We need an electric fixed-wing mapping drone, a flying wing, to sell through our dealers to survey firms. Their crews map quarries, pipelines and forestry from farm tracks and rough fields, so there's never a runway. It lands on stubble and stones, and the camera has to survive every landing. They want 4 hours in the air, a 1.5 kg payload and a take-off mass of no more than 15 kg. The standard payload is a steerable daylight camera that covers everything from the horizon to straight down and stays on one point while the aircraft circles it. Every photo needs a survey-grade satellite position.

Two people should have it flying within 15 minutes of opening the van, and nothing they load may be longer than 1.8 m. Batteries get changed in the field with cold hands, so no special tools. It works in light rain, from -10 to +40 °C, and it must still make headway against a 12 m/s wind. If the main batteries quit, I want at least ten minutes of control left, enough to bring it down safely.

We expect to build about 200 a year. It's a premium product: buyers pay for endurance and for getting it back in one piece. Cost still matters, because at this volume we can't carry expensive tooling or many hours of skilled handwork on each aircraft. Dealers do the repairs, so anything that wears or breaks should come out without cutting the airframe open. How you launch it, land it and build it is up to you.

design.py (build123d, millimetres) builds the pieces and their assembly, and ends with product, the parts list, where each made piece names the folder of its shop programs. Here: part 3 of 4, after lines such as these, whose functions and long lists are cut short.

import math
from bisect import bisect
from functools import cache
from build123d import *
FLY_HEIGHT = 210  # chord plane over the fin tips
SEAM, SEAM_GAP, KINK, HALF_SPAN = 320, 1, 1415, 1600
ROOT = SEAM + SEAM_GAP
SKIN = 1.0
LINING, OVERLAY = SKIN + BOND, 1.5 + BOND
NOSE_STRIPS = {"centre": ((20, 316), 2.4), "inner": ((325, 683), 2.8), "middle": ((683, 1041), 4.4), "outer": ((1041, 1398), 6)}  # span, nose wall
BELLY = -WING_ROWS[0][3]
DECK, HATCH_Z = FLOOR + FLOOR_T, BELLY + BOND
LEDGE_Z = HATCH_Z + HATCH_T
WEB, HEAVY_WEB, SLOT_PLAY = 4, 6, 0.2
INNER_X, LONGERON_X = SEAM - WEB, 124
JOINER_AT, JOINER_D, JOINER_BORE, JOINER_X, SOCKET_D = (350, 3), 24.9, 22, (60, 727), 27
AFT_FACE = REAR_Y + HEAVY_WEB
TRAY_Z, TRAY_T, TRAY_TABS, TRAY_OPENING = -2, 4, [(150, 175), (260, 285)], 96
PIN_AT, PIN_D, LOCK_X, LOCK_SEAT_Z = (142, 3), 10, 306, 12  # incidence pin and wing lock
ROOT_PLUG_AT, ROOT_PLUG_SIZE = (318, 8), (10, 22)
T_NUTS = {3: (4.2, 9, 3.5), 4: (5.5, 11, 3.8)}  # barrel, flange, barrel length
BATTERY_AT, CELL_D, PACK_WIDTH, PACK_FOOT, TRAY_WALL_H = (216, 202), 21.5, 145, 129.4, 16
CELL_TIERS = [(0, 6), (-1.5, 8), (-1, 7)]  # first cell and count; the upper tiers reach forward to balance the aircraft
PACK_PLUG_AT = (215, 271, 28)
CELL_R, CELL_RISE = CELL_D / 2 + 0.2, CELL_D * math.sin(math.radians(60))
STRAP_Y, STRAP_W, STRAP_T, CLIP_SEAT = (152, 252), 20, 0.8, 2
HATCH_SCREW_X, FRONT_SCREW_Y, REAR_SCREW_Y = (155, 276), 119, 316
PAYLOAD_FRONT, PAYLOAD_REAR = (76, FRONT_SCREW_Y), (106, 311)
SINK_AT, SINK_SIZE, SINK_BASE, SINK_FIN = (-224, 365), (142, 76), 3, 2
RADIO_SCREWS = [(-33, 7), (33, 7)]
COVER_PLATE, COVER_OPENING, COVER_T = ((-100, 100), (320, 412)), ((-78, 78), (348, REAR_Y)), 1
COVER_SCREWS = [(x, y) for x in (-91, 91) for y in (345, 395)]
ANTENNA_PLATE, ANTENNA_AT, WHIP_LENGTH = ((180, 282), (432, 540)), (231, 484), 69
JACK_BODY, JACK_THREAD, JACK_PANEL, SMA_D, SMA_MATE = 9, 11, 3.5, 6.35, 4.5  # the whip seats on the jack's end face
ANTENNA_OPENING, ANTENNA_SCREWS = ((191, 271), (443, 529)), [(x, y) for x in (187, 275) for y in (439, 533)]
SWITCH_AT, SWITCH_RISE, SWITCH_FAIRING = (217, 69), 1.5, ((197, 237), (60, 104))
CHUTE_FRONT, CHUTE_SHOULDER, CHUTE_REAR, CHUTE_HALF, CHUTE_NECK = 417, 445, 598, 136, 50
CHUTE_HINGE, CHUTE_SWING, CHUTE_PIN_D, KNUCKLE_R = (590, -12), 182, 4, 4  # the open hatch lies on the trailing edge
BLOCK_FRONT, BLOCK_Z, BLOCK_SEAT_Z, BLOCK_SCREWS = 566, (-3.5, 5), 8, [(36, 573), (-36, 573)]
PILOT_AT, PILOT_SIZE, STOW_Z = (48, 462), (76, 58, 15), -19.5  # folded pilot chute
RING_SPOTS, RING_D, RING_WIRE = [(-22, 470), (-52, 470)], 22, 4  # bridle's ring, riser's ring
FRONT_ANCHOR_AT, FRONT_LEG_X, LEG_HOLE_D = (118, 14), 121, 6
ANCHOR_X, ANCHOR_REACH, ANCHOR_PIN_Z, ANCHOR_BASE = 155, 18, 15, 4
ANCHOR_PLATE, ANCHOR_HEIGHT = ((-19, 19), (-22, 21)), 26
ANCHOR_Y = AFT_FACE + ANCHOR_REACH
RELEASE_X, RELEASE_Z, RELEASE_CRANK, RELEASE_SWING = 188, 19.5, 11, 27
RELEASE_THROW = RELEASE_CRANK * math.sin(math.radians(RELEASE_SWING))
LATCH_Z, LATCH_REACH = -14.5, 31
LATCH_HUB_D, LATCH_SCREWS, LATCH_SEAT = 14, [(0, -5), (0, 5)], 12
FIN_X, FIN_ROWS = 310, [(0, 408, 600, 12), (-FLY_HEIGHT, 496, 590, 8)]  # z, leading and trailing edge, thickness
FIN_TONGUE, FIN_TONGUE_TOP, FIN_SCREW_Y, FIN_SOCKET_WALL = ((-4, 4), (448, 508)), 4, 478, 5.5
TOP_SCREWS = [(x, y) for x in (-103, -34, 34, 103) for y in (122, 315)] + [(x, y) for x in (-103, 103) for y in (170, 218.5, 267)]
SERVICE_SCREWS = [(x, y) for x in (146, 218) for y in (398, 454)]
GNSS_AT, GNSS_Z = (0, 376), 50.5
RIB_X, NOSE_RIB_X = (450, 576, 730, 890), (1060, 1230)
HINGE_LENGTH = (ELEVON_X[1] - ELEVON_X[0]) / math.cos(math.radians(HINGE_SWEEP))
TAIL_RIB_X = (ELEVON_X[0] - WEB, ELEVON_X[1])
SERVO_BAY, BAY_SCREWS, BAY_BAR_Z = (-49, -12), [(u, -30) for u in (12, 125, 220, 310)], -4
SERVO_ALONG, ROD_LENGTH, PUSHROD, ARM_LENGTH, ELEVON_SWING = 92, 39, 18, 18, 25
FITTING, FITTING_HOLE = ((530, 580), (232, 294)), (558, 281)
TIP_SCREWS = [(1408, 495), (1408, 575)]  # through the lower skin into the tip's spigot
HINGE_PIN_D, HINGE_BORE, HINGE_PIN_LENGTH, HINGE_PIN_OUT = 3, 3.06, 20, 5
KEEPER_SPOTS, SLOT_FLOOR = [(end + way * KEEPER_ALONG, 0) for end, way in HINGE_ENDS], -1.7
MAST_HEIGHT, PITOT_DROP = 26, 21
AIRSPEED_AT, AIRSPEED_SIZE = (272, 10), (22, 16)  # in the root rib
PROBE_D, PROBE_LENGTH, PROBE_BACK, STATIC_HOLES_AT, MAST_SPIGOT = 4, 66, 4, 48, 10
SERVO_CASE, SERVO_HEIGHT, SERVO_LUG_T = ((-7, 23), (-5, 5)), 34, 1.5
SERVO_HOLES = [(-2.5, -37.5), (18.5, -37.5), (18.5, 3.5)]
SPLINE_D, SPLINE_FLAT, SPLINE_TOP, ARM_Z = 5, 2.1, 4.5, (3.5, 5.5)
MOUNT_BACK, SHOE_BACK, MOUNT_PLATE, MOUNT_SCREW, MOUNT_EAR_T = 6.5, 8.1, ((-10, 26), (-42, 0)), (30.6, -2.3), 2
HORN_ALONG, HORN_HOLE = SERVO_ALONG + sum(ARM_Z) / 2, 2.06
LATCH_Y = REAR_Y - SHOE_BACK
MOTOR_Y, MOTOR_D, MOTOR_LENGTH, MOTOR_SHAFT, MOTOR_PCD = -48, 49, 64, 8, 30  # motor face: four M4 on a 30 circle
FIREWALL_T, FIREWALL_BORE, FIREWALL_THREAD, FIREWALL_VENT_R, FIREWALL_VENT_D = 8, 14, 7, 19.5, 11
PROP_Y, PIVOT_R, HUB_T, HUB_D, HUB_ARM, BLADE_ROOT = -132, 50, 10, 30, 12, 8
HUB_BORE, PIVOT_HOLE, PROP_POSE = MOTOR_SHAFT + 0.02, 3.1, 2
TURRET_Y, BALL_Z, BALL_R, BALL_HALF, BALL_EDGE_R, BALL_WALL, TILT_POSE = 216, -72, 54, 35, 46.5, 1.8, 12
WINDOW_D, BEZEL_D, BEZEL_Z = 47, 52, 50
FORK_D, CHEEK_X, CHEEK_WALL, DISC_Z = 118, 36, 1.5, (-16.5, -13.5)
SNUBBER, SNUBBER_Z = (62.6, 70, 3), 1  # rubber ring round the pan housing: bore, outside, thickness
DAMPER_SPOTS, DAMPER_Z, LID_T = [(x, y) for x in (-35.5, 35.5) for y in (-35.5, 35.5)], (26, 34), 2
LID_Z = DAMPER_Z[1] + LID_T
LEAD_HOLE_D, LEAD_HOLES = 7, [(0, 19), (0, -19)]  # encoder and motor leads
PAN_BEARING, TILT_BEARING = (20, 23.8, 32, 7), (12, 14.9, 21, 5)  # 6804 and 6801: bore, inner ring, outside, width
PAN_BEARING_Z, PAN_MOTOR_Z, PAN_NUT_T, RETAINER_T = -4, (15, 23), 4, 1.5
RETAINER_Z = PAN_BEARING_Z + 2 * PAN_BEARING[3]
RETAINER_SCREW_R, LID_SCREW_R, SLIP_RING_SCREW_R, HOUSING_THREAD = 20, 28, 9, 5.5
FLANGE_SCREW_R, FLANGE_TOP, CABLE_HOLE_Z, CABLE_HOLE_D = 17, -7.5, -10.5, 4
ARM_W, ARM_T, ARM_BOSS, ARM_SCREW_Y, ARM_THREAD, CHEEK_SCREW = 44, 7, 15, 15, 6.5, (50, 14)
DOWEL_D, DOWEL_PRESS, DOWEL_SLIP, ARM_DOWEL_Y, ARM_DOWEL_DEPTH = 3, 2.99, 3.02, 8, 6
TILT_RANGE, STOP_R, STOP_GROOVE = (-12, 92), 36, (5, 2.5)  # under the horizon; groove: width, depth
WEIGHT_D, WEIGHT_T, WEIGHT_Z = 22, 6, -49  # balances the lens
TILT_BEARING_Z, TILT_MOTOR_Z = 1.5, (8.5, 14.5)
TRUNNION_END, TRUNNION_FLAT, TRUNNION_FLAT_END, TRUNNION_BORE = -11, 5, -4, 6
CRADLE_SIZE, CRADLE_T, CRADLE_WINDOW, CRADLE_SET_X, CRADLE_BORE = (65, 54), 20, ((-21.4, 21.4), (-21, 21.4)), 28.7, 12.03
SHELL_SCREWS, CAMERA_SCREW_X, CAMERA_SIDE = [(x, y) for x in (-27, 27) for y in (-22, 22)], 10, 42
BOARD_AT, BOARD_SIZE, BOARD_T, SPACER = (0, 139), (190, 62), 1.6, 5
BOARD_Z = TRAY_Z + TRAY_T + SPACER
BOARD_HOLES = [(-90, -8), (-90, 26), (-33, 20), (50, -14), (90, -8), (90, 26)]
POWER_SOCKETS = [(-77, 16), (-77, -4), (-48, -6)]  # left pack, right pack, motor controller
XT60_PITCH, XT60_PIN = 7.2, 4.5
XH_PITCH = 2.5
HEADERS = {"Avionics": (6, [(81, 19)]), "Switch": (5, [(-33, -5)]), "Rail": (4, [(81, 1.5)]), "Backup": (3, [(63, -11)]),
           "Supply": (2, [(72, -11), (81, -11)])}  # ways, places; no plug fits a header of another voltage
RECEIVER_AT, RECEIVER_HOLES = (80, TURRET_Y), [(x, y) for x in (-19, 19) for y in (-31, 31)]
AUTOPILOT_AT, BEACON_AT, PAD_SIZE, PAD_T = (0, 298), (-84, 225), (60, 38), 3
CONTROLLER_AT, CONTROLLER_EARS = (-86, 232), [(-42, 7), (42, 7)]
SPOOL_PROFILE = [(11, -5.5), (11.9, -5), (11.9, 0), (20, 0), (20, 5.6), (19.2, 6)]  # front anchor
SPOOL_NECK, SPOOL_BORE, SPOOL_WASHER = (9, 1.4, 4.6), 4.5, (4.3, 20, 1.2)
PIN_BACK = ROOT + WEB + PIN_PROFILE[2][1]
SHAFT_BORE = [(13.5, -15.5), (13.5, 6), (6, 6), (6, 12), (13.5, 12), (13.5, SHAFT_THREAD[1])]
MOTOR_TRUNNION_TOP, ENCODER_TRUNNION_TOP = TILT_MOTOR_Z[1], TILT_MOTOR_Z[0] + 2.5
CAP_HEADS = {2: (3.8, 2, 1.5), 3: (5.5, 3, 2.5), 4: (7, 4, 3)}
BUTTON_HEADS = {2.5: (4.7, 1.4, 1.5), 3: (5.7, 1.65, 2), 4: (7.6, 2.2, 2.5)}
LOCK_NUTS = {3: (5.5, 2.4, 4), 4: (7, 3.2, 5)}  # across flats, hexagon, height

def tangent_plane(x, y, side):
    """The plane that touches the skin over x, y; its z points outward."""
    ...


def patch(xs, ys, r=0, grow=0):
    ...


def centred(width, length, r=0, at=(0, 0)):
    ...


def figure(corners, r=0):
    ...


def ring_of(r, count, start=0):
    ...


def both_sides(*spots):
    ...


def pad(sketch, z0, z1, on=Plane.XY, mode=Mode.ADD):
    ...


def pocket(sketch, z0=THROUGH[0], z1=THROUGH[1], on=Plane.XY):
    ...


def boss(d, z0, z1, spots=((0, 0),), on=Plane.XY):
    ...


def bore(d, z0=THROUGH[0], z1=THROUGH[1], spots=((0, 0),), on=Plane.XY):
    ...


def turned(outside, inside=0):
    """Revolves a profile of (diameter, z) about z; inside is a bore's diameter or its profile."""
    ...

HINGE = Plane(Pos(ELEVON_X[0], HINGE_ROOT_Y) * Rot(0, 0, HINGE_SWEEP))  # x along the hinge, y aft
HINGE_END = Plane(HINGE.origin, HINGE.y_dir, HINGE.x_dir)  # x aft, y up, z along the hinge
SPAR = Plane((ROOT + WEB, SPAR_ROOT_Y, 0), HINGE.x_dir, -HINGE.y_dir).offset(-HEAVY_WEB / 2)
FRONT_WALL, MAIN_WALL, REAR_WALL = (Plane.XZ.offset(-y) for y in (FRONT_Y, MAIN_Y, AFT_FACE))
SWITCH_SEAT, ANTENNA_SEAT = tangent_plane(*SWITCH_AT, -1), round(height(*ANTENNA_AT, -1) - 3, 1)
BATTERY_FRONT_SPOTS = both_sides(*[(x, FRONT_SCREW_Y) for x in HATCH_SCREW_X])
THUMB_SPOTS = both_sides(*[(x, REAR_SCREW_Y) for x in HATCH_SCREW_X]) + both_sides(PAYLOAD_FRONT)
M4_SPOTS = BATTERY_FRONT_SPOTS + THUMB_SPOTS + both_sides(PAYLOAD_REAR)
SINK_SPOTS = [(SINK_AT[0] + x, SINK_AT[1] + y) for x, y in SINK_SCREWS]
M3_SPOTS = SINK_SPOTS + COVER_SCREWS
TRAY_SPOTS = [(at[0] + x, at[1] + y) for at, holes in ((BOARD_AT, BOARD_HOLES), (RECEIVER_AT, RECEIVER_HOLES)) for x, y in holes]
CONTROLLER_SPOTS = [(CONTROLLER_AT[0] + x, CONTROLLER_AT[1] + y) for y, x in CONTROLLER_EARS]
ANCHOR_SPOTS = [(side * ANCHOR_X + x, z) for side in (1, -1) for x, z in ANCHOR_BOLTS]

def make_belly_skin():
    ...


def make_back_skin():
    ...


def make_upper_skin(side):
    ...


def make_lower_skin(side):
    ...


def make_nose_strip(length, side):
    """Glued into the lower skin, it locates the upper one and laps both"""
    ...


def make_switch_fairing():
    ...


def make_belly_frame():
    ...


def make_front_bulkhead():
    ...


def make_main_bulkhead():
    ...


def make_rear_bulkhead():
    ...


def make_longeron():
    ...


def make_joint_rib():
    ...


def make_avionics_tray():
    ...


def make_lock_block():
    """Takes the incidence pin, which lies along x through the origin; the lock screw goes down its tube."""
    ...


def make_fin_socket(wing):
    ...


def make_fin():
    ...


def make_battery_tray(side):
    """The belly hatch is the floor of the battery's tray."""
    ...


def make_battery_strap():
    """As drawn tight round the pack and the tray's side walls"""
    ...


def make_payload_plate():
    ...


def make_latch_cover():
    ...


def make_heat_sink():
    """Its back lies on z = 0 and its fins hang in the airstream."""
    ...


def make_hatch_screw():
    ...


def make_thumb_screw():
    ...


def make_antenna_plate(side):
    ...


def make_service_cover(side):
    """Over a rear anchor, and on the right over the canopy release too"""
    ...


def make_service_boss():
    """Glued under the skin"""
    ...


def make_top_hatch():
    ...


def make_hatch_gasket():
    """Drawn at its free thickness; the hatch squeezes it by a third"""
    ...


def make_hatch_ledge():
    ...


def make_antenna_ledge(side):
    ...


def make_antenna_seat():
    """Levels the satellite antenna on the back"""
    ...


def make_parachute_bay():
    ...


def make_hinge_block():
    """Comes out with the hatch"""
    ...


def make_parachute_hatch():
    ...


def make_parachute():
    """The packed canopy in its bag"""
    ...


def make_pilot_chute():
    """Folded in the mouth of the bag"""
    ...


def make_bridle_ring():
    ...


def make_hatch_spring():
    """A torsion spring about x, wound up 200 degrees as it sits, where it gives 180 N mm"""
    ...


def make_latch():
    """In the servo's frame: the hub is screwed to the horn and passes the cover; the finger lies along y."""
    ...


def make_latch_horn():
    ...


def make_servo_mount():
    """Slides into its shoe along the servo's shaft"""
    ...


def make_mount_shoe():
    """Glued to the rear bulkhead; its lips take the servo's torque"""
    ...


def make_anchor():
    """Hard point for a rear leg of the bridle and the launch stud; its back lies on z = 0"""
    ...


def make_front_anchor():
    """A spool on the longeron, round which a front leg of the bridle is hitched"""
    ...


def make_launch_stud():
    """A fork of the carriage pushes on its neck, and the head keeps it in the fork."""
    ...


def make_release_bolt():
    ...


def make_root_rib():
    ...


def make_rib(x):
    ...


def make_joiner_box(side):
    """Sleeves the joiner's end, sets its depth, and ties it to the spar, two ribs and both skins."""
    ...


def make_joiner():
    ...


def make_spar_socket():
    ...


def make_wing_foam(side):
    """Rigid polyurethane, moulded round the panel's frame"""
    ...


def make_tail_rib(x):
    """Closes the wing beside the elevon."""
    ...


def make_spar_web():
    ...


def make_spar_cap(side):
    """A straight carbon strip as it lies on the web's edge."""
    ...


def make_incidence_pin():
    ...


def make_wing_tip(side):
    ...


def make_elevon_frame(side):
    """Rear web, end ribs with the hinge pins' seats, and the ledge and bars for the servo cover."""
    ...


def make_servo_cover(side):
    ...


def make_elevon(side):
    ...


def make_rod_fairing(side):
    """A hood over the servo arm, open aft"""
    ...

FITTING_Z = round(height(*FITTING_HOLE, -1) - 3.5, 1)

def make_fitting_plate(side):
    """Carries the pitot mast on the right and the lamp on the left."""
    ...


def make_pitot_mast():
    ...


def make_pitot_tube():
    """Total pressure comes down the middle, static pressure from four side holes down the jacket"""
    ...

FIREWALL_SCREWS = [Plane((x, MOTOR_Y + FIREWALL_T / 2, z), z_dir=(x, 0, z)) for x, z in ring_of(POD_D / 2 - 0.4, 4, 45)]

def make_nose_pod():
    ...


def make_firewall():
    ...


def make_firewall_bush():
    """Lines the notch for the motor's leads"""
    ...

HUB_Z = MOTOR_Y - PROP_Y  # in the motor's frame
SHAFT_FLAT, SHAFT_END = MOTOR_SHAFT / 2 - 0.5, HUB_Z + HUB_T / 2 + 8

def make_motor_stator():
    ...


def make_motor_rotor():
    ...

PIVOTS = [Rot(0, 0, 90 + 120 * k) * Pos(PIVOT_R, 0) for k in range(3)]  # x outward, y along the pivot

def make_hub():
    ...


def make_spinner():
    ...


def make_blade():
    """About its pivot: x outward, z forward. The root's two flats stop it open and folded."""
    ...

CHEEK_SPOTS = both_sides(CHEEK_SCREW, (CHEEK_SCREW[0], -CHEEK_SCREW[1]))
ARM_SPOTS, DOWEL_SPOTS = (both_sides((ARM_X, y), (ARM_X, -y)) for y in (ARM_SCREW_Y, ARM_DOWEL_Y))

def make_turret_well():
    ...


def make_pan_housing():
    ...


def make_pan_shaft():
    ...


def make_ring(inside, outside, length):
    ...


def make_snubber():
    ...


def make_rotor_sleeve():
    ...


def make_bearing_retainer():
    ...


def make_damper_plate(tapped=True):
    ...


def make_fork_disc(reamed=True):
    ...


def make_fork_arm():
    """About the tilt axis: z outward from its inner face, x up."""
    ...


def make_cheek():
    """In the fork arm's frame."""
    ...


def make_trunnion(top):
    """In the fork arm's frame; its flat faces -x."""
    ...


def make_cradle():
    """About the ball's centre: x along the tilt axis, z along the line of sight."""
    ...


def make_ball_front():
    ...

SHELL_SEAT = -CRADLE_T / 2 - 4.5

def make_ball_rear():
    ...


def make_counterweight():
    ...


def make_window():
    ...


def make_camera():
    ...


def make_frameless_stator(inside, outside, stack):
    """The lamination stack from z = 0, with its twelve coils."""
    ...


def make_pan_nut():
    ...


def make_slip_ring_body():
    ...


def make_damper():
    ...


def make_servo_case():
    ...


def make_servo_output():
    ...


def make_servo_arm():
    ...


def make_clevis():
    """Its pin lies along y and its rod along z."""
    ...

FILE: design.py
def make_battery():
    """Shrink-wrapped cells, two end to end along x, with an end plate behind the top tier for the socket."""
    r, rise = CELL_R, CELL_RISE
    tiers = [[(r - PACK_FOOT / 2 + CELL_D * (first + k), r + 0.1 + tier * rise) for k in range(count)]
             for tier, (first, count) in enumerate(CELL_TIERS)]
    low, middle, top = tiers
    with BuildPart() as pack:
        with BuildSketch(Plane.YZ):
            with Locations(*low, *middle, *top):
                Circle(r)
            add(patch((low[0][0], low[-1][0]), (0, middle[0][1])))
            add(patch((top[0][0], PACK_PLUG_AT[1] - XT60[0] / 2 - BATTERY_AT[1]), (middle[0][1], top[0][1] + 9)))
        extrude(amount=PACK_WIDTH / 2, both=True)
    return pack.part


def make_case(width, length, tall, ears=()):
    """An electronic unit that stands on z = 0, with ears for M3 screws."""
    with BuildPart() as unit:
        pad(centred(width, length, 3), 0, tall)
        chamfer(unit.edges().group_by(Axis.Z)[-1], 1)
        if ears:
            pad(patch((ears[0][0], ears[1][0]), (ears[0][1] - 1, ears[0][1] + 1), 0.5, 4), 0, 2)
            bore(3.4, spots=ears)
    return unit.part


def make_motor_controller():
    with BuildPart() as controller:
        add(make_case(72, 34, 16, CONTROLLER_EARS))
        with BuildSketch(Plane.XY.offset(13.5)):
            with GridLocations(1, 4, 1, 7):
                Rectangle(80, 2)
        extrude(amount=3, mode=Mode.SUBTRACT)
    return controller.part


def make_autopilot():
    with BuildPart() as unit:
        add(make_case(64, 40, 14))
        with BuildSketch(Plane.XY.offset(14)):  # keyed plugs
            with GridLocations(12, 26, 5, 2):
                Rectangle(9, 5)
        extrude(amount=3)
    return unit.part


def make_receiver():
    with BuildPart() as unit:
        pad(centred(46, 71, 2), 0, BOARD_T)
        pad(centred(38, 50, 1), BOARD_T, 9)
        bore(3.2, spots=RECEIVER_HOLES)
    return unit.part


def make_foam_pad():
    with BuildPart() as foam:
        pad(centred(*PAD_SIZE, 3), 0, PAD_T)
    return foam.part


def make_power_board():
    with BuildPart() as board:
        pad(centred(*BOARD_SIZE), 0, BOARD_T)
        bore(3.2, spots=BOARD_HOLES)
        bore(XT60_PIN, spots=[(x, y + side * XT60_PITCH / 2) for x, y in POWER_SOCKETS for side in (1, -1)])
    return board.part


XT60, MR60, PH6, SERVO_PLUG = (8.2, 15.6, 14), (8.2, 20, 14), (4.5, 14, 6), (3.8, 8, 5)  # housings: width, length, height
PLUG_GRIP = 0.04


def xh(kind):
    return 5.8, XH_PITCH * HEADERS[kind][0] + 2.4, 7


def make_socket(width, length, tall):
    with BuildPart() as socket:
        pad(centred(width, length), 0, tall)
        pocket(keyed(width - 1.6, length - 1.6), tall / 2)
    return socket.part


def keyed(width, length):
    x, y, key = width / 2, length / 2, min(1.5, width / 4)
    return figure([(-x, -y), (x, -y), (x, y - key), (x - key, y), (key - x, y), (-x, y - key)])


def make_plug(width, length, tall, grip):
    with BuildPart() as plug:
        pad(keyed(width - 1.6 + PLUG_GRIP, length - 1.6 + PLUG_GRIP), tall / 2, tall + 1)
        chamfer(plug.edges().group_by(Axis.Z)[0], width / 12)
        pad(centred(width, length), tall + 1, tall + 1 + grip)
    return plug.part


def make_satellite_antenna():
    with BuildPart() as antenna:
        boss(50, 0, 10)
        fillet(antenna.edges().group_by(Axis.Z)[-1], 7)
    return antenna.part


def make_antenna_jack():
    """SMA bulkhead jack, 1/4-36 thread toward +z."""
    with BuildPart() as jack:
        pad(centred(JACK_BODY, JACK_BODY, 1), -12, 0)
        boss(SMA_D, 0, JACK_THREAD)
    return jack.part


# ---- Bought fittings ----
def make_whip():
    with BuildPart() as whip:
        turned([(9, 0), (9, 10), (6, 14), (6, 28), (7.5, 32), (7, WHIP_LENGTH)])
        fillet(whip.edges().group_by(Axis.Z)[-1], 2.5)
        bore(SMA_D, 0, SMA_MATE)
    return whip.part


def make_arming_switch():
    with BuildPart() as switch:
        turned([(10, -20), (10, -14), (12, -14), (12, 0), (16, 0), (15, 2), (11, 2), (10, 4)])
    return switch.part


def make_lamp():
    with BuildPart() as lamp:
        pad(centred(36, 16, 6), 0, 4)
        fillet(lamp.edges().group_by(Axis.Z)[-1], 2.5)
    return lamp.part


# ---- Fasteners ----
def hexagon(across):
    with BuildSketch() as sketch:
        RegularPolygon(across / 2, 6, major_radius=False)
    return sketch.sketch


def shank(d, length):
    return [(0.76 * d, -length), (d, 0.12 * d - length), (d, 0)]


def make_cap_screw(d, length):
    head, tall, key = CAP_HEADS[d]
    with BuildPart() as screw:
        turned(shank(d, length) + [(head, 0), (head, 0.9 * tall), (0.9 * head, tall)])
        pocket(hexagon(key), 0.45 * tall)
    return screw.part


def make_button_screw(d, length):
    head, tall, key = BUTTON_HEADS[d]
    with BuildPart() as screw:
        turned(shank(d, length) + [(head, 0), (head, 0.15 * tall), (0.9 * head, 0.4 * tall), (0.45 * head, tall)])
        pocket(hexagon(key), 0.4 * tall)
    return screw.part


def make_set_screw(d, length):
    with BuildPart() as screw:
        turned(shank(d, length))
        pocket(hexagon(d / 2), -0.4 * length)
    return screw.part


def make_tapping_screw(length):
    with BuildPart() as screw:
        turned([(0.4, -length), (2.2, 1.8 - length), (2.2, 0), (4.2, 0), (4.2, 1.1), (2.8, 1.8)])
        pocket(centred(2.2, 0.5), 0.9)
        pocket(centred(0.5, 2.2), 0.9)
    return screw.part


def make_lock_nut(d):
    across, flats, tall = LOCK_NUTS[d]
    with BuildPart() as nut:
        pad(hexagon(across), 0, flats)
        turned([(0.94 * across, flats), (0.8 * across, tall)])
        bore(d)
    return nut.part


def make_nut(d, across, tall):
    with BuildPart() as nut:
        pad(hexagon(across), 0, tall)
        bore(d)
    return nut.part


def make_e_clip():
    """DIN 6799 3.2, open toward -x."""
    with BuildPart() as clip:
        add(make_ring(3.2, 7, 0.6))
        pocket(patch((-4, 0), (-1.35, 1.35)))
    return clip.part


def make_t_nut(d):
    barrel, flange, length = T_NUTS[d]
    with BuildPart() as nut:
        turned([(barrel, -length), (barrel, 0), (flange, 0), (flange, 1)], d)
    return nut.part


def make_insert(length):
    with BuildPart() as insert:
        turned([(4, -length), (4, 0)], 3)
    return insert.part


def make_bush(hole, length):
    with BuildPart() as bush:
        turned([(hole, -length), (hole, 0), (hole + 1.6, 0), (hole + 1.6, 1)], hole - 1.4)
    return bush.part


def make_pushrod():
    with BuildPart() as rod:
        boss(2.5, -PUSHROD, 0)
    return rod.part


def make_dowel(d, length):
    with BuildPart() as dowel:
        boss(d, 0, length)
        chamfer(dowel.edges().filter_by(GeomType.CIRCLE), d / 10)
    return dowel.part


# ---- Places, in the aircraft's frame ----
AIR = Pos(0, 0, FLY_HEIGHT)
FLIP = Rot(180, 0, 0)


def across(v):
    return Vector(-v.X, v.Y, v.Z)


def pair(*places):
    """The places on the right, then on the left, of a piece that is symmetrical about its own XZ plane."""
    planes = [p if isinstance(p, Plane) else Plane(p) for p in places]
    return [p.location for p in planes] + [Plane(across(p.origin), across(p.x_dir), across(p.z_dir)).location for p in planes]


def flat_pair(plane, thick):
    """The same for a flat piece, which is turned over for the left."""
    return [plane.location, Plane(across(plane.offset(thick).origin), across(plane.x_dir), -across(plane.z_dir)).location]


def upright(spots, z, on=Location()):
    return [on * Pos(x, y, z) for x, y in spots]


def hanging(spots, z, on=Location()):
    return [place * FLIP for place in upright(spots, z, on)]


def put(piece, places):
    return [AIR * place * piece for place in places]


def along_span(x, y, z, way=1):
    return Plane((x, y, z), (0, 0, 1), (way, 0, 0)).location


MOTOR = Plane.XZ.offset(-MOTOR_Y).location
ROTOR = MOTOR * Rot(0, 0, PROP_POSE)
HUB = ROTOR * Pos(0, 0, HUB_Z)
BLADES = [HUB * pivot for pivot in PIVOTS]
TURRET = Pos(0, TURRET_Y)
BALL = TURRET * Pos(0, 0, BALL_Z) * Rot(90 + TILT_POSE, 0, 0)
FORK_ARMS = pair(along_span(CHEEK_X, TURRET_Y, BALL_Z))
PAN_BEARINGS = [TURRET * Pos(0, 0, PAN_BEARING_Z + k * PAN_BEARING[3]) for k in range(2)]
TILT_BEARINGS = [arm * Pos(0, 0, TILT_BEARING_Z) for arm in FORK_ARMS]
TRUNNIONS = pair(BALL * along_span(CHEEK_X, 0, 0))
WING_SERVO = HINGE_END.location * Pos(-ROD_LENGTH, 0, SERVO_ALONG)
LATCH_SERVO = Pos(0, LATCH_Y, LATCH_Z) * FLIP
RELEASE_SERVO = Pos(RELEASE_X, AFT_FACE + SHOE_BACK, RELEASE_Z)
RELEASE_ARM = RELEASE_SERVO * Rot(0, 0, 90 + RELEASE_SWING)
SERVO_ARMS = [*pair(WING_SERVO * Rot(0, 0, 90)), RELEASE_ARM]
LUG_SCREWS = [Pos(x, SERVO_LUG_T / 2, z) * Rot(-90, 0, 0) for x, z in SERVO_HOLES]
LINK = HINGE_END.location * Pos(0, ARM_LENGTH, HORN_ALONG)  # at the horn's pin: x aft, z along the pin
CLEVISES = [LINK * Plane((aft, 0, 0), (0, 1, 0), (way, 0, 0)).location for aft, way in ((-ROD_LENGTH, 1), (0, -1))]
BOLT = along_span(RELEASE_X - RELEASE_THROW, ANCHOR_Y, ANCHOR_PIN_Z, -1)
ANCHORS = [Plane((side * ANCHOR_X, AFT_FACE, 0), (-1, 0, 0), (0, 1, 0)).location for side in (1, -1)]
ROOT_PLUG = Plane((SEAM - 10, *ROOT_PLUG_AT), (0, 1, 0), (1, 0, 0))
BOARD = Pos(*BOARD_AT, BOARD_Z)
PACK_PLUG = Plane(PACK_PLUG_AT, (0, 1, 0), (-1, 0, 0))
CONTROLLER = Pos(*CONTROLLER_AT, TRAY_Z) * Rot(0, 0, 90) * FLIP
MAST = Pos(*FITTING_HOLE, FITTING_Z)
TOP_SEATS = [tangent_plane(*spot, 1).location for spot in TOP_SCREWS]
PLATE_SEATS = pair(*(tangent_plane(*spot, -1) for spot in ANTENNA_SCREWS))
TIP_SEATS = pair(*(tangent_plane(*spot, -1) for spot in TIP_SCREWS))
FIN_SPOTS = both_sides((FIN_X, FIN_SCREW_Y))
AIRSPEED = Plane((ROOT, *AIRSPEED_AT), (0, 1, 0), (1, 0, 0)).location
SERVICE_SEATS = pair(*(tangent_plane(*spot, 1) for spot in SERVICE_SCREWS))
RECOVERY_SERVOS = [RELEASE_SERVO, LATCH_SERVO]
FRONT_ANCHORS = pair(along_span(LONGERON_X, *FRONT_ANCHOR_AT, -1))
CLIPS = pair(*(Pos(x, REAR_SCREW_Y, HATCH_Z + CLIP_SEAT + 0.05) * Rot(0, 0, turn) for x, turn in zip(HATCH_SCREW_X, (0, 180))))
ON_BOARD = {kind: upright(spots, BOARD_T, BOARD) for kind, (_, spots) in HEADERS.items()}
PHASE_PLUG = Plane((-91, CONTROLLER_AT[1] - 36, -11), (0, 0, 1), (0, -1, 0)).location
UNIT_PLUGS = [Plane((31, TURRET_Y + 15, LID_Z + 3.5), (0, 0, 1), (0, 1, 0)).location, Pos(-212, 376, BELLY + 13),
              BALL * Pos(-16.5, 0, -30) * FLIP]  # gimbal driver, radio, camera
SERVO_PLUGS = pair(WING_SERVO * Plane((8, 3, -SERVO_HEIGHT), (0, 1, 0), (0, 0, -1)).location)

if __name__ == "__main__":
    button_m3x8, button_m25x6 = make_button_screw(3, 8), make_button_screw(2.5, 6)
    assembly = Compound(children=[
        AIR * make_belly_frame(),  # Belly frame-1
        AIR * make_belly_skin(),  # Belly skin-1
        AIR * make_back_skin(),  # Back skin-1
        AIR * make_nose_strip("centre", 1),  # Right centre nose strip-1
        AIR * make_nose_strip("centre", -1),  # Left centre nose strip-1
        AIR * FRONT_WALL.location * make_front_bulkhead(),  # Front bulkhead-1
        AIR * MAIN_WALL.location * make_main_bulkhead(),  # Main bulkhead-1
        AIR * REAR_WALL.location * make_rear_bulkhead(),  # Rear bulkhead-1
        *put(make_longeron(), flat_pair(Plane.YZ.offset(LONGERON_X), HEAVY_WEB)),  # Longeron
        *put(make_joint_rib(), flat_pair(Plane.YZ.offset(INNER_X), WEB)),  # Joint rib
        AIR * Pos(0, 0, TRAY_Z) * make_avionics_tray(),  # Avionics tray-1
        AIR * along_span(-ROOT, *JOINER_AT) * make_spar_socket(),  # Spar socket-1
        *put(make_t_nut(4), upright(M4_SPOTS, DECK)),  # Hatch nut
        *put(make_t_nut(3), upright(M3_SPOTS, DECK)),  # Frame nut
        *put(make_t_nut(3), hanging(TRAY_SPOTS, TRAY_Z)),  # Tray nut
        *put(make_t_nut(3), upright(CONTROLLER_SPOTS, TRAY_Z + TRAY_T)),  # Controller nut
        *put(make_lock_block(), pair(Pos(LOCK_X, *PIN_AT))),  # Lock block
        *put(make_cap_screw(4, 12), pair(Pos(LOCK_X, PIN_AT[0], LOCK_SEAT_Z))),  # Wing lock screw
        *put(make_socket(*ROOT_PLUG_SIZE, 10), pair(ROOT_PLUG)),  # Root socket
        AIR * Pos(FIN_X, 0) * make_fin_socket(1),  # Right fin socket-1
        AIR * Pos(-FIN_X, 0) * make_fin_socket(-1),  # Left fin socket-1
        *put(make_fin(), upright(both_sides((FIN_X, 0)), 0)),  # Fin
        *put(make_insert(6), upright(FIN_SPOTS, FIN_TONGUE_TOP)),  # Fin insert
        *put(make_cap_screw(3, 10), upright(FIN_SPOTS, FIN_TONGUE_TOP + 5)),  # Fin screw

        AIR * make_hatch_ledge(),  # Hatch ledge-1
        AIR * make_top_hatch(),  # Top hatch-1
        AIR * make_hatch_gasket(),  # Hatch gasket-1
        *put(make_insert(4), [seat * Pos(0, 0, -LINING) for seat in TOP_SEATS]),  # Ledge insert
        *put(make_button_screw(3, 6), [seat * Pos(0, 0, 0.5) for seat in TOP_SEATS]),  # Top screw
        AIR * make_service_cover(1),  # Right service cover-1
        AIR * make_service_cover(-1),  # Left service cover-1
        *put(make_service_boss(), [seat * Pos(0, 0, -LINING) for seat in SERVICE_SEATS]),  # Service boss
        *put(make_insert(4), [seat * Pos(0, 0, -LINING) for seat in SERVICE_SEATS]),  # Service insert
        *put(button_m3x8, [seat * Pos(0, 0, 1.8) for seat in SERVICE_SEATS]),  # Service screw
        AIR * make_antenna_seat(),  # Antenna seat-1
        AIR * Pos(*GNSS_AT, GNSS_Z) * make_satellite_antenna(),  # Satellite antenna-1

        AIR * make_battery_tray(1),  # Right battery tray-1
        AIR * make_battery_tray(-1),  # Left battery tray-1
        *put(make_battery(), upright(both_sides(BATTERY_AT), LEDGE_Z)),  # Battery
        *put(make_battery_strap(), upright(both_sides(*[(BATTERY_AT[0], y) for y in STRAP_Y]), LEDGE_Z)),  # Battery strap
        *put(make_socket(*XT60), pair(PACK_PLUG)),  # Pack socket
        *put(make_plug(*XT60, 12), pair(PACK_PLUG)),  # Pack plug
        *put(make_hatch_screw(), hanging(BATTERY_FRONT_SPOTS, HATCH_Z)),  # Hatch screw
        *put(make_thumb_screw(), hanging(THUMB_SPOTS, HATCH_Z)),  # Thumb screw
        *put(make_e_clip(), CLIPS),  # Screw clip
        *put(make_button_screw(4, 8), hanging(both_sides(PAYLOAD_REAR), HATCH_Z)),  # Payload screw
        AIR * Pos(*SINK_AT, BELLY) * make_heat_sink(),  # Heat sink-1
        *put(make_button_screw(3, 14), hanging(SINK_SPOTS, BELLY - SINK_BASE - SINK_FIN)),  # Sink screw
        AIR * Pos(SINK_AT[0], SINK_AT[1] + RADIO_SCREWS[0][1], BELLY) * make_case(57, 30, 13, [(x, 0) for x, _ in RADIO_SCREWS]),  # Radio-1
        *put(make_button_screw(3, 6), upright(RADIO_SCREWS, 2, Pos(*SINK_AT, BELLY))),  # Radio screw
        AIR * Pos(0, 0, BELLY - COVER_T) * make_latch_cover(),  # Latch cover-1
        *put(make_button_screw(3, 10), hanging(COVER_SCREWS, BELLY - COVER_T)),  # Cover screw
        AIR * make_antenna_plate(1),  # Right antenna plate-1
        AIR * make_antenna_plate(-1),  # Left antenna plate-1
        AIR * make_antenna_ledge(1),  # Right antenna ledge-1
        AIR * make_antenna_ledge(-1),  # Left antenna ledge-1
        *put(make_insert(4), [seat * Pos(0, 0, -LINING) for seat in PLATE_SEATS]),  # Plate insert
        *put(button_m3x8, [seat * Pos(0, 0, 1.8) for seat in PLATE_SEATS]),  # Plate screw
        *put(make_antenna_jack(), hanging(both_sides(ANTENNA_AT), ANTENNA_SEAT + JACK_PANEL)),  # Antenna jack
        *put(make_nut(SMA_D, 8, 2), hanging(both_sides(ANTENNA_AT), ANTENNA_SEAT)),  # Antenna nut
        *put(make_whip(), hanging(both_sides(ANTENNA_AT), ANTENNA_SEAT + JACK_PANEL - JACK_THREAD + SMA_MATE)),  # Whip antenna
        AIR * SWITCH_SEAT.offset(SWITCH_RISE).location * make_arming_switch(),  # Arming switch-1
        AIR * SWITCH_SEAT.offset(SWITCH_RISE - SKIN).location * FLIP * make_nut(12, 18, 6),  # Switch nut-1
        AIR * make_switch_fairing(),  # Switch fairing-1

        AIR * BOARD * make_power_board(),  # Power board-1
        *put(make_socket(*XT60), upright(POWER_SOCKETS, BOARD_T, BOARD)),  # Power socket
        *put(make_plug(*XT60, 12), upright(POWER_SOCKETS, BOARD_T, BOARD)),  # Power plug
        *put(make_socket(*xh("Avionics")), ON_BOARD["Avionics"]),  # Avionics socket
        *put(make_plug(*xh("Avionics"), 3), ON_BOARD["Avionics"]),  # Avionics plug
        *put(make_socket(*xh("Switch")), ON_BOARD["Switch"]),  # Switch socket
        *put(make_plug(*xh("Switch"), 3), ON_BOARD["Switch"]),  # Switch plug
        *put(make_socket(*xh("Rail")), ON_BOARD["Rail"]),  # Rail socket
        *put(make_plug(*xh("Rail"), 3), ON_BOARD["Rail"]),  # Rail plug
        *put(make_socket(*xh("Backup")), ON_BOARD["Backup"]),  # Backup socket
        *put(make_plug(*xh("Backup"), 3), ON_BOARD["Backup"]),  # Backup plug
        *put(make_socket(*xh("Supply")), ON_BOARD["Supply"]),  # Supply socket
        *put(make_plug(*xh("Supply"), 3), ON_BOARD["Supply"]),  # Supply plug
        AIR * PHASE_PLUG * make_socket(*MR60),  # Phase socket-1
        AIR * PHASE_PLUG * make_plug(*MR60, 10),  # Phase plug-1
        *put(make_socket(*PH6), UNIT_PLUGS),  # Unit socket
        *put(make_plug(*PH6, 3), UNIT_PLUGS),  # Unit plug
        *put(make_socket(*SERVO_PLUG), SERVO_PLUGS),  # Elevon socket
        *put(make_plug(*SERVO_PLUG, 3), SERVO_PLUGS),  # Elevon plug
        AIR * Pos(*RECEIVER_AT, BOARD_Z) * make_receiver(),  # Survey receiver-1
        *put(make_ring(3.2, 6, SPACER), upright(TRAY_SPOTS, BOARD_Z - SPACER)),  # Spacer
        *put(make_button_screw(3, 12), upright(TRAY_SPOTS, BOARD_Z + BOARD_T)),  # Board screw
        *put(make_foam_pad(), upright([AUTOPILOT_AT, BEACON_AT], TRAY_Z + TRAY_T)),  # Foam pad
        AIR * Pos(*AUTOPILOT_AT, TRAY_Z + TRAY_T + PAD_T) * make_autopilot(),  # Autopilot-1
        AIR * Pos(*BEACON_AT, TRAY_Z + TRAY_T + PAD_T) * make_case(*PAD_SIZE, 18),  # Backup unit-1
        AIR * CONTROLLER * make_motor_controller(),  # Motor controller-1
        *put(button_m3x8, upright(CONTROLLER_EARS, 2, CONTROLLER)),  # Controller screw

        AIR * make_parachute_bay(),  # Parachute bay-1
        AIR * make_parachute_hatch(),  # Parachute hatch-1
        AIR * make_parachute(),  # Parachute-1
        AIR * Pos(*PILOT_AT, STOW_Z) * make_pilot_chute(),  # Pilot chute-1
        *put(make_bridle_ring(), upright(RING_SPOTS, STOW_Z + RING_WIRE / 2)),  # Bridle ring
        AIR * make_hinge_block(),  # Hinge block-1
        *put(make_insert(6), upright(BLOCK_SCREWS, BLOCK_Z[1])),  # Block insert
        *put(make_cap_screw(3, 8), upright(BLOCK_SCREWS, BLOCK_SEAT_Z)),  # Block screw
        AIR * along_span(-CHUTE_NECK, *CHUTE_HINGE) * make_dowel(CHUTE_PIN_D, 2 * CHUTE_NECK),  # Hatch pin-1
        AIR * Pos(0, *CHUTE_HINGE) * make_hatch_spring(),  # Hatch spring-1
        AIR * LATCH_SERVO * make_latch(),  # Latch-1
        AIR * LATCH_SERVO * make_latch_horn(),  # Latch horn-1
        *put(make_cap_screw(2, 10), upright(LATCH_SCREWS, LATCH_SEAT, LATCH_SERVO)),  # Latch screw
        *put(make_servo_mount(), RECOVERY_SERVOS),  # Servo mount
        *put(make_mount_shoe(), RECOVERY_SERVOS),  # Mount shoe
        *put(make_insert(6), [servo * Pos(*MOUNT_SCREW, -MOUNT_EAR_T) for servo in RECOVERY_SERVOS]),  # Shoe insert
        *put(button_m3x8, [servo * Pos(*MOUNT_SCREW) for servo in RECOVERY_SERVOS]),  # Mount screw
        *put(make_front_anchor(), FRONT_ANCHORS),  # Front anchor
        *put(make_cap_screw(4, 20), [spool * Pos(0, 0, SPOOL_PROFILE[-1][1]) for spool in FRONT_ANCHORS]),  # Front anchor bolt
        *put(make_anchor(), ANCHORS),  # Anchor
        *put(make_cap_screw(4, 18), hanging(ANCHOR_SPOTS, -ANCHOR_BASE, REAR_WALL.location)),  # Anchor bolt
        *put(make_ring(4.3, 9, 0.8), upright(ANCHOR_SPOTS, HEAVY_WEB, REAR_WALL.location)),  # Anchor washer
        *put(make_ring(*SPOOL_WASHER), [spool * FLIP * Pos(0, 0, HEAVY_WEB) for spool in FRONT_ANCHORS]),  # Front anchor washer
        *put(make_lock_nut(4), upright(ANCHOR_SPOTS, HEAVY_WEB + 0.8, REAR_WALL.location)
             + [spool * FLIP * Pos(0, 0, HEAVY_WEB + SPOOL_WASHER[2]) for spool in FRONT_ANCHORS]),  # Anchor nut
        *put(make_launch_stud(), hanging(both_sides((ANCHOR_X, ANCHOR_Y)), ANCHOR_PLATE[1][0])),  # Launch stud
        AIR * BOLT * make_release_bolt(),  # Release bolt-1
        AIR * along_span(ANCHOR_PLATE[0][1] - ANCHOR_X, ANCHOR_Y, ANCHOR_PIN_Z, -1) * make_dowel(6, 20),  # Bridle pin-1
        AIR * RELEASE_ARM * Pos(RELEASE_CRANK, 0, ARM_Z[1]) * make_cap_screw(3, 8),  # Crank pin-1
        AIR * RELEASE_ARM * Pos(RELEASE_CRANK, 0, ARM_Z[0]) * FLIP * make_nut(3, 5.5, 2.4),  # Crank nut-1

        AIR * make_upper_skin(1),  # Right upper skin-1
        AIR * make_upper_skin(-1),  # Left upper skin-1
        AIR * make_lower_skin(1),  # Right lower skin-1
        AIR * make_lower_skin(-1),  # Left lower skin-1
        AIR * make_wing_tip(1),  # Right tip-1
        AIR * make_wing_tip(-1),  # Left tip-1
        *put(make_tapping_screw(6.5), TIP_SEATS),  # Tip screw
        AIR * make_nose_strip("inner", 1),  # Right inner nose strip-1
        AIR * make_nose_strip("inner", -1),  # Left inner nose strip-1
        AIR * make_nose_strip("middle", 1),  # Right middle nose strip-1
        AIR * make_nose_strip("middle", -1),  # Left middle nose strip-1
        AIR * make_nose_strip("outer", 1),  # Right outer nose strip-1
        AIR * make_nose_strip("outer", -1),  # Left outer nose strip-1
        AIR * make_wing_foam(1),  # Right wing foam-1
        AIR * make_wing_foam(-1),  # Left wing foam-1
        AIR * make_joiner_box(1),  # Right joiner box-1
        AIR * make_joiner_box(-1),  # Left joiner box-1
        *put(make_root_rib(), flat_pair(Plane.YZ.offset(ROOT), WEB)),  # Root rib
        *put(make_rib(RIB_X[0]), flat_pair(Plane.YZ.offset(RIB_X[0]), WEB)),  # Rib A
        *put(make_rib(RIB_X[1]), flat_pair(Plane.YZ.offset(RIB_X[1]), WEB)),  # Rib B
        *put(make_rib(RIB_X[2]), flat_pair(Plane.YZ.offset(RIB_X[2]), WEB)),  # Rib C
        *put(make_rib(RIB_X[3]), flat_pair(Plane.YZ.offset(RIB_X[3]), WEB)),  # Rib D
        *put(make_rib(NOSE_RIB_X[0]), flat_pair(Plane.YZ.offset(NOSE_RIB_X[0]), WEB)),  # Rib E
        *put(make_rib(NOSE_RIB_X[1]), flat_pair(Plane.YZ.offset(NOSE_RIB_X[1]), WEB)),  # Rib F
        *put(make_tail_rib(TAIL_RIB_X[0]), flat_pair(Plane.YZ.offset(TAIL_RIB_X[0]), WEB)),  # Inner tail rib
        *put(make_tail_rib(TAIL_RIB_X[1]), flat_pair(Plane.YZ.offset(TAIL_RIB_X[1]), WEB)),  # Outer tail rib
        *put(make_spar_web(), flat_pair(SPAR, HEAVY_WEB)),  # Spar web
        *put(make_spar_cap(1), flat_pair(SPAR, HEAVY_WEB)),  # Upper spar cap
        *put(make_spar_cap(-1), flat_pair(SPAR, HEAVY_WEB)),  # Lower spar cap
        *put(make_joiner(), pair(along_span(JOINER_X[0], *JOINER_AT))),  # Joiner
        *put(make_incidence_pin(), pair(along_span(PIN_BACK, *PIN_AT, -1))),  # Incidence pin
        *put(make_plug(*ROOT_PLUG_SIZE, 10, 10), pair(ROOT_PLUG)),  # Root plug
        AIR * make_elevon_frame(1),  # Right elevon frame-1
        AIR * make_elevon_frame(-1),  # Left elevon frame-1
        AIR * make_elevon(1),  # Right elevon-1
        AIR * make_elevon(-1),  # Left elevon-1
        *put(make_dowel(HINGE_PIN_D, HINGE_PIN_LENGTH),
             pair(HINGE_END.offset(-HINGE_PIN_OUT), HINGE_END.offset(HINGE_LENGTH + HINGE_PIN_OUT - HINGE_PIN_LENGTH))),  # Hinge pin
        *put(make_tapping_screw(4.5), pair(*upright(KEEPER_SPOTS, SLOT_FLOOR, HINGE.location))),  # Keeper screw
        AIR * make_servo_cover(1),  # Right servo cover-1
        AIR * make_servo_cover(-1),  # Left servo cover-1
        *put(make_tapping_screw(6.5), pair(*hanging(BAY_SCREWS, BAY_BAR_Z - 1.5, HINGE.location))),  # Bay screw
        AIR * make_rod_fairing(1),  # Right rod fairing-1
        AIR * make_rod_fairing(-1),  # Left rod fairing-1
        *put(make_servo_case(), [*pair(WING_SERVO), RELEASE_SERVO, LATCH_SERVO]),  # Servo case
        *put(make_servo_output(), [*SERVO_ARMS, LATCH_SERVO]),  # Servo output
        *put(make_servo_arm(), SERVO_ARMS),  # Servo arm
        *put(make_cap_screw(2, 5), [place * Pos(0, 0, ARM_Z[1]) for place in (*SERVO_ARMS, LATCH_SERVO)]),  # Output screw
        *put(make_tapping_screw(6.5), pair(*[WING_SERVO * lug for lug in LUG_SCREWS])
             + [servo * lug for servo in (RELEASE_SERVO, LATCH_SERVO) for lug in LUG_SCREWS]),  # Servo screw
        *put(make_clevis(), pair(*CLEVISES)),  # Clevis
        *put(make_pushrod(), pair(CLEVISES[0] * Pos(0, 0, (ROD_LENGTH + PUSHROD) / 2))),  # Pushrod
        *put(make_dowel(2, 6), pair(LINK * Pos(-ROD_LENGTH, 0, -3), LINK * Pos(0, 0, -3))),  # Clevis pin
        AIR * make_fitting_plate(1),  # Pitot plate-1
        AIR * make_fitting_plate(-1),  # Lamp plate-1
        AIR * MAST * make_pitot_mast(),  # Pitot mast-1
        AIR * MAST * Pos(0, -PROBE_BACK, -PITOT_DROP) * Rot(90, 0, 0) * make_pitot_tube(),  # Pitot tube-1
        AIR * AIRSPEED * make_case(*AIRSPEED_SIZE, 9),  # Airspeed sensor-1
        AIR * pair(MAST)[1] * Pos(0, 3) * FLIP * make_lamp(),  # Lamp-1

        AIR * make_nose_pod(),  # Nose pod-1
        AIR * MOTOR * Pos(0, 0, -FIREWALL_T) * make_firewall(),  # Firewall-1
        AIR * MOTOR * Pos(0, 0, -FIREWALL_T) * make_firewall_bush(),  # Firewall bush-1
        *put(button_m3x8, [seat.location for seat in FIREWALL_SCREWS]),  # Firewall screw
        AIR * MOTOR * make_motor_stator(),  # Motor stator-1
        AIR * ROTOR * make_motor_rotor(),  # Motor rotor-1
        *put(make_cap_screw(4, 14), hanging(ring_of(MOTOR_PCD / 2, 4, 45), -FIREWALL_T, MOTOR)),  # Motor screw
        AIR * HUB * make_hub(),  # Hub-1
        AIR * HUB * Plane.XZ.offset(SHAFT_FLAT + 10).location * make_set_screw(4, 10),  # Hub set screw-1
        AIR * HUB * Pos(0, 0, HUB_T / 2) * make_spinner(),  # Spinner-1
        *put(make_blade(), BLADES),  # Blade
        *put(make_cap_screw(3, 18), [blade * Plane.XZ.offset(HUB_ARM / 2).location for blade in BLADES]),  # Blade screw
        *put(make_lock_nut(3), [blade * Plane.XZ.offset(-HUB_ARM / 2).location * FLIP for blade in BLADES]),  # Blade nut

        AIR * Pos(0, 0, HATCH_Z) * make_payload_plate(),  # Payload plate-1
        AIR * TURRET * make_turret_well(),  # Turret well-1
        AIR * TURRET * Pos(0, 0, SNUBBER_Z) * make_snubber(),  # Snubber-1
        *put(make_insert(6), upright(DAMPER_SPOTS, DAMPER_Z[0], TURRET)),  # Well insert
        *put(make_damper(), upright(DAMPER_SPOTS, DAMPER_Z[0], TURRET)),  # Damper
        *put(make_button_screw(3, 6), upright(DAMPER_SPOTS, LID_Z, TURRET)),  # Damper screw
        AIR * TURRET * Pos(0, 0, DAMPER_Z[1]) * make_damper_plate(),  # Damper plate-1
        *put(make_bush(LEAD_HOLE_D, LID_T), upright(LEAD_HOLES, LID_Z, TURRET)),  # Lead bush
        *put(button_m25x6, upright(ring_of(LID_SCREW_R, 4, 45), LID_Z, TURRET)),  # Housing screw
        AIR * TURRET * make_pan_housing(),  # Pan housing-1
        *put(make_ring(PAN_BEARING[1] + 0.1, *PAN_BEARING[2:]), PAN_BEARINGS),  # Pan bearing outer
        *put(make_ring(*PAN_BEARING[:2], PAN_BEARING[3]), PAN_BEARINGS),  # Pan bearing inner
        AIR * TURRET * Pos(0, 0, RETAINER_Z) * make_bearing_retainer(),  # Bearing retainer-1
        *put(button_m25x6, upright(ring_of(RETAINER_SCREW_R, 3), RETAINER_Z + RETAINER_T, TURRET)),  # Retainer screw
        AIR * TURRET * make_pan_shaft(),  # Pan shaft-1
        AIR * TURRET * Pos(0, 0, RETAINER_Z) * make_rotor_sleeve(),  # Rotor sleeve-1
        AIR * TURRET * Pos(0, 0, PAN_MOTOR_Z[0]) * make_frameless_stator(35, 50, 8),  # Pan stator-1
        AIR * TURRET * Pos(0, 0, PAN_MOTOR_Z[0]) * make_ring(20.04, 34.4, 8),  # Pan rotor-1
        AIR * TURRET * Pos(0, 0, PAN_MOTOR_Z[1]) * make_pan_nut(),  # Pan nut-1
        AIR * TURRET * Pos(0, 0, PAN_MOTOR_Z[1] + PAN_NUT_T) * make_ring(19, 28, 2.5),  # Pan encoder ring-1
        AIR * TURRET * Pos(0, 0, DAMPER_Z[1] - 4) * make_ring(21, 37, 4),  # Pan encoder head-1
        AIR * TURRET * Pos(0, 0, LID_Z) * make_slip_ring_body(),  # Slip ring body-1
        *put(make_cap_screw(2, 4), upright(ring_of(SLIP_RING_SCREW_R, 3, 60), LID_Z + 2, TURRET)),  # Slip ring screw
        AIR * TURRET * Pos(0, 0, SHAFT_BORE[1][1]) * make_dowel(5.95, 18),  # Slip ring rotor-1
        AIR * TURRET * Pos(29, 0, LID_Z) * make_case(24, 30, 7),  # Gimbal driver-1
        AIR * TURRET * Pos(0, 0, DISC_Z[0]) * make_fork_disc(),  # Fork disc-1
        *put(button_m3x8, hanging(ring_of(FLANGE_SCREW_R, 4, 45), DISC_Z[0], TURRET)),  # Flange screw
        *put(make_fork_arm(), FORK_ARMS),  # Fork arm
        *put(button_m3x8, upright(ARM_SPOTS, DISC_Z[1], TURRET)),  # Arm screw
        *put(make_dowel(DOWEL_D, 8), hanging(DOWEL_SPOTS, DISC_Z[1], TURRET)),  # Arm dowel
        *put(make_dowel(DOWEL_D, 10), [arm * Pos(STOP_R, 0, ARM_T) * FLIP for arm in FORK_ARMS]),  # Stop pin
        *put(make_cheek(), FORK_ARMS),  # Cheek
        *put(make_tapping_screw(9.5), upright(CHEEK_SPOTS, DISC_Z[1], TURRET)),  # Cheek screw
        *put(make_ring(TILT_BEARING[1] + 0.1, *TILT_BEARING[2:]), TILT_BEARINGS),  # Tilt bearing outer
        *put(make_ring(*TILT_BEARING[:2], TILT_BEARING[3]), TILT_BEARINGS),  # Tilt bearing inner
        AIR * TRUNNIONS[0] * make_trunnion(MOTOR_TRUNNION_TOP),  # Motor trunnion-1
        AIR * TRUNNIONS[1] * make_trunnion(ENCODER_TRUNNION_TOP),  # Encoder trunnion-1
        AIR * FORK_ARMS[0] * Pos(0, 0, TILT_MOTOR_Z[0]) * make_frameless_stator(25, 37.96, 6),  # Tilt stator-1
        AIR * FORK_ARMS[0] * Pos(0, 0, TILT_MOTOR_Z[0]) * make_ring(12, 24.4, 6),  # Tilt rotor-1
        AIR * FORK_ARMS[1] * Pos(0, 0, TILT_MOTOR_Z[0]) * make_ring(25, 37.96, 3.5),  # Tilt encoder head-1
        AIR * FORK_ARMS[1] * Pos(0, 0, TILT_MOTOR_Z[0]) * make_ring(12, 24.4, 2.5),  # Tilt encoder ring-1
        AIR * BALL * make_cradle(),  # Cradle-1
        *put(make_set_screw(3, 4), hanging(both_sides((CRADLE_SET_X, 0)), -TRUNNION_FLAT - 4, BALL)),  # Cradle set screw
        AIR * BALL * make_camera(),  # Camera-1
        *put(make_button_screw(3, 10), upright(both_sides((CAMERA_SCREW_X, 0)), CRADLE_SIZE[1] / 2, BALL * Plane.XZ.location)),  # Camera screw
        AIR * BALL * make_ball_front(),  # Ball front-1
        AIR * BALL * make_ball_rear(),  # Ball rear-1
        AIR * BALL * Pos(0, 0, WEIGHT_Z) * make_counterweight(),  # Counterweight-1
        *put(make_insert(6), hanging(SHELL_SCREWS, CRADLE_T / 2, BALL)),  # Shell insert
        *put(make_cap_screw(3, 30), hanging(SHELL_SCREWS, SHELL_SEAT, BALL)),  # Shell screw
        AIR * BALL * Pos(0, 0, BEZEL_Z - 2.2) * make_window(),  # Window-1
    ])

    # ---- The product ----
    def at(place, *local):
        """A point of a place, in the product's frame."""
        place = place.location if isinstance(place, Plane) else place
        return [round(v, 3) for v in (AIR * place * Pos(*(local or (0, 0, 0)))).position]

    def way(place, *local):
        plane = place if isinstance(place, Plane) else Plane(place)
        return [round(v, 5) for v in plane.from_local_coords(local or (0, 0, 1)) - plane.origin]

    def some(name, *numbers):
        return [f"{name}-{k}" for k in numbers]

    def every(name, count, lot=1):
        return some(name, *range(count * (lot - 1) + 1, count * lot + 1))

    def made(material, finish, *names, **more):
        return {name: {"folder": name.lower().replace(" ", "_"), "material": material, "finish": finish, **more} for name in names}

    def stock(what, *names, **more):
        return {name: {"bought": what, **more} for name in names}

    def unit(what, material, finish, grams, *threads):
        return {"bought": what, "material": material, "finish": finish, "grams": grams, **({"threads": list(threads)} if threads else {})}

    def thread(male, d, pitch, z0, z1, spot=(0, 0)):
        return {"male": male, "d": d, "pitch": pitch, "from": [*spot, z0], "to": [*spot, z1]}

    def join(how, first, *others):
        return [[other, first, how] for other in others]

    def step(copies, direction=None, travel=40):
        return {"put": [copies] if isinstance(copies, str) else copies, **({"from": direction, "travel": travel} if direction else {})}

    def group(name, *listed):
        return {"group": name, "steps": list(listed)}

    def lead(d, finish, *points, body="airframe", side=1):
        return {"d": d, "finish": finish,
                "through": [[body, at(Pos(side * x, y, z)), [side * to[0], to[1], to[2]]] for x, y, z, to in points]}

    UP, DOWN, FORE, AFT, RIGHT, LEFT = [0, 0, 1], [0, 0, -1], [0, -1, 0], [0, 1, 0], [1, 0, 0], [-1, 0, 0]
    GREY, CARBON, WHITE, BLACK, DYED = "#969ca6 paint", "#45474d paint", "#e4e6ee paint", "#1e1e21 plastic", "#3a3b3f plastic"
    ANODISED, ALLOY = "#26272b anodised", "aluminium 6061-T6"
    SERVO = "digital wing servo 7.4 V 1.05 N m, steel gears 300:1, ball-raced output, magnetic sensor"
    OUTRUNNER = "brushless outrunner motor 49 x 64, 170 rpm/V, 44.4 V 1800 W, 8 mm shaft in two ball bearings"
    PAN_MOTOR, TILT_MOTOR = "frameless brushless motor 50 x 8, 12 V 12 W 0.2 N m", "frameless brushless motor 38 x 6, 12 V 8 W 0.1 N m"
    PAN_ENCODER, TILT_ENCODER = "absolute magnetic ring encoder 28, 5 V", "absolute magnetic ring encoder 24, 5 V"
    SLIP_RING = "capsule slip ring 12.5, 18 ways 2 A"
    RECOVERY_KIT = "annular parachute 2.4 m of 25 g/m2 ripstop, packed in its deployment bag with a 0.4 m pilot chute and two 8 kN riser rings"
    WINGS = [(1, "Right", 1), (2, "Left", -1)]
    HINGES, LINKS, SERVOS = pair(HINGE_END), pair(LINK), pair(WING_SERVO)
    RIBS = [f"Rib {letter}" for letter in "ABCDEF"]

    pieces = {
        **made("PC", GREY, "Belly skin", "Back skin", "Right upper skin", "Left upper skin", "Right lower skin", "Left lower skin"),
        **made("plywood", "plywood", "Belly frame", "Front bulkhead", "Main bulkhead", "Rear bulkhead", "Longeron", "Joint rib",
               "Avionics tray", "Root rib", *RIBS, "Inner tail rib", "Outer tail rib", "Spar web"),
        **made("PA12", GREY, "Fin", "Top hatch", "Antenna seat", "Right battery tray", "Left battery tray",
               "Parachute hatch", "Right tip", "Left tip", "Right rod fairing", "Left rod fairing", "Nose pod",
               "Right service cover", "Left service cover", "Switch fairing"),
        **made("PA12", CARBON, "Right elevon", "Left elevon", "Right servo cover", "Left servo cover", "Pitot plate", "Lamp plate"),
        **made("PA12", WHITE, "Right antenna plate", "Left antenna plate", "Pitot mast", "Latch", "Cheek", "Ball front", "Ball rear"),
        **made("PA12", DYED, "Lock block", "Right fin socket", "Left fin socket", "Hatch ledge", "Right antenna ledge", "Left antenna ledge",
               "Parachute bay", "Hinge block", "Servo mount", "Right elevon frame", "Left elevon frame", "Mount shoe", "Service boss",
               "Right joiner box", "Left joiner box", *(f"{Side} {length} nose strip" for _, Side, _ in WINGS for length in NOSE_STRIPS)),
        **made("PA12", BLACK, "Turret well"),
        **made("phenolic laminate", GREY, "Payload plate"),
        **made("aluminium 5052-H32", "aluminium", "Latch cover", "Damper plate", "Bearing retainer"),
        **made("aluminium 5052-H32", ANODISED, "Fork disc"),
        **made(ALLOY, ANODISED, "Heat sink", "Spinner"),
        **made(ALLOY, "aluminium", "Firewall", "Pan housing", "Pan shaft", "Rotor sleeve", "Fork arm", "Cradle", "Motor trunnion", "Encoder trunnion"),
        **made("aluminium 7075-T6", ANODISED, "Hub", "Hatch screw", "Thumb screw", "Launch stud"),
        **made("aluminium 7075-T6", "aluminium", "Anchor", "Front anchor", "Incidence pin"),
        **made("brass C360", "brass", "Counterweight"), **made("rubber EPDM", "black rubber", "Snubber"),
        **made("stainless steel 303", "stainless steel", "Release bolt"),
        **made("foam", "black foam", "Foam pad"), **made("foam", "#d9cfa3 plastic", "Right wing foam", "Left wing foam"),
        **made("FR4", "green", "Power board"),
        **stock("ISO4762 M2x5", "Output screw"), **stock("ISO4762 M3x10", "Fin screw"), **stock("ISO4762 M3x30", "Shell screw"),
        **stock("ISO4762 M2x10", "Latch screw", finish="stainless steel"), **stock("ISO4762 M4x20", "Front anchor bolt"),
        **stock("ISO2338 3x8", "Arm dowel"), **stock("ISO2338 3x10", "Stop pin"), **stock("DIN6799 3.2", "Screw clip"),
        **stock("ISO10511 M3", "Blade nut", finish="blackened steel"),
        **stock("ISO4762 M4x12", "Wing lock screw"), **stock("ISO4762 M4x14", "Motor screw"), **stock("ISO4762 M4x18", "Anchor bolt"),
        **stock("ISO7380 M2.5x6", "Housing screw", "Retainer screw"), **stock("ISO7380 M3x6", "Top screw", "Radio screw", "Damper screw", finish="stainless steel"),
        **stock("ISO7380 M3x8", "Controller screw", "Firewall screw", "Flange screw", "Arm screw", "Plate screw", "Service screw", "Mount screw",
                finish="stainless steel"),
        **stock("ISO7380 M3x10", "Cover screw", "Camera screw", finish="stainless steel"), **stock("ISO7380 M3x12", "Board screw"),
        **stock("ISO7380 M3x14", "Sink screw", finish="blackened steel"), **stock("ISO7380 M4x8", "Payload screw", finish="blackened steel"),
        **stock("ISO4026 M4x10", "Hub set screw"), **stock("ISO4026 M3x4", "Cradle set screw"),
        **stock("TAPPING 2.2x6.5", "Bay screw", "Servo screw", "Tip screw"), **stock("TAPPING 2.2x9.5", "Cheek screw"),
        **stock("ISO10511 M4", "Anchor nut"), **stock("ISO7089 M4", "Anchor washer"), **stock("ISO4035 M12x1", "Switch nut"),
        **stock("INSERT M3x6", "Fin insert", "Well insert", "Shell insert", "Block insert", "Shoe insert"),
        **stock("INSERT M3x4", "Ledge insert", "Plate insert", "Service insert"),
        **stock("ISO2338 3x20", "Hinge pin"), **stock("TAPPING 2.2x4.5", "Keeper screw"), **stock("ROD M2.5x18", "Pushrod"),
        **stock("ISO4762 M3x8", "Crank pin", "Block screw"), **stock("ISO4032 M3", "Crank nut"), **stock("ISO4762 M2x4", "Slip ring screw"),
        "Clevis pin": unit("clevis pin 2 x 6 with spring clip", "stainless steel 304", "stainless steel", 0.2),
        "Blade screw": unit("propeller pivot bolt M3 x 18, class 12.9, plain shank 11", "steel", "blackened steel", 1.3, thread(True, 3, 0.5, -11, -18)),
        "Bridle pin": unit("coiled spring pin 6 x 20, ISO 8750", "stainless spring steel 301", "stainless steel", 2.9),
        "Front anchor washer": unit("penny washer M4 x 20", "stainless steel 304", "stainless steel", 2.8),
        "Battery strap": unit("aramid cinch strap 20 x 500 with buckle, 1 kN", "fabric", "black fabric", 10),
        "Hatch gasket": unit("self-adhesive closed-cell EPDM foam tape 3 x 1.5", "foam", "black foam", 0.6),
        "Antenna nut": unit("serrated panel nut 1/4-36", "brass", "brass", 0.4, thread(False, SMA_D, 0.7, 0, 2)),
        "Latch horn": unit("aluminium disc horn 14 mm, 25 teeth, two M2 holes", "aluminium", "aluminium", 1.6,
                           *(thread(False, 2, 0.4, ARM_Z[1], 1, spot) for spot in LATCH_SCREWS)),
        **stock("BEARING 6804", "Pan bearing outer", "Pan bearing inner"), **stock("BEARING 6801", "Tilt bearing outer", "Tilt bearing inner"),
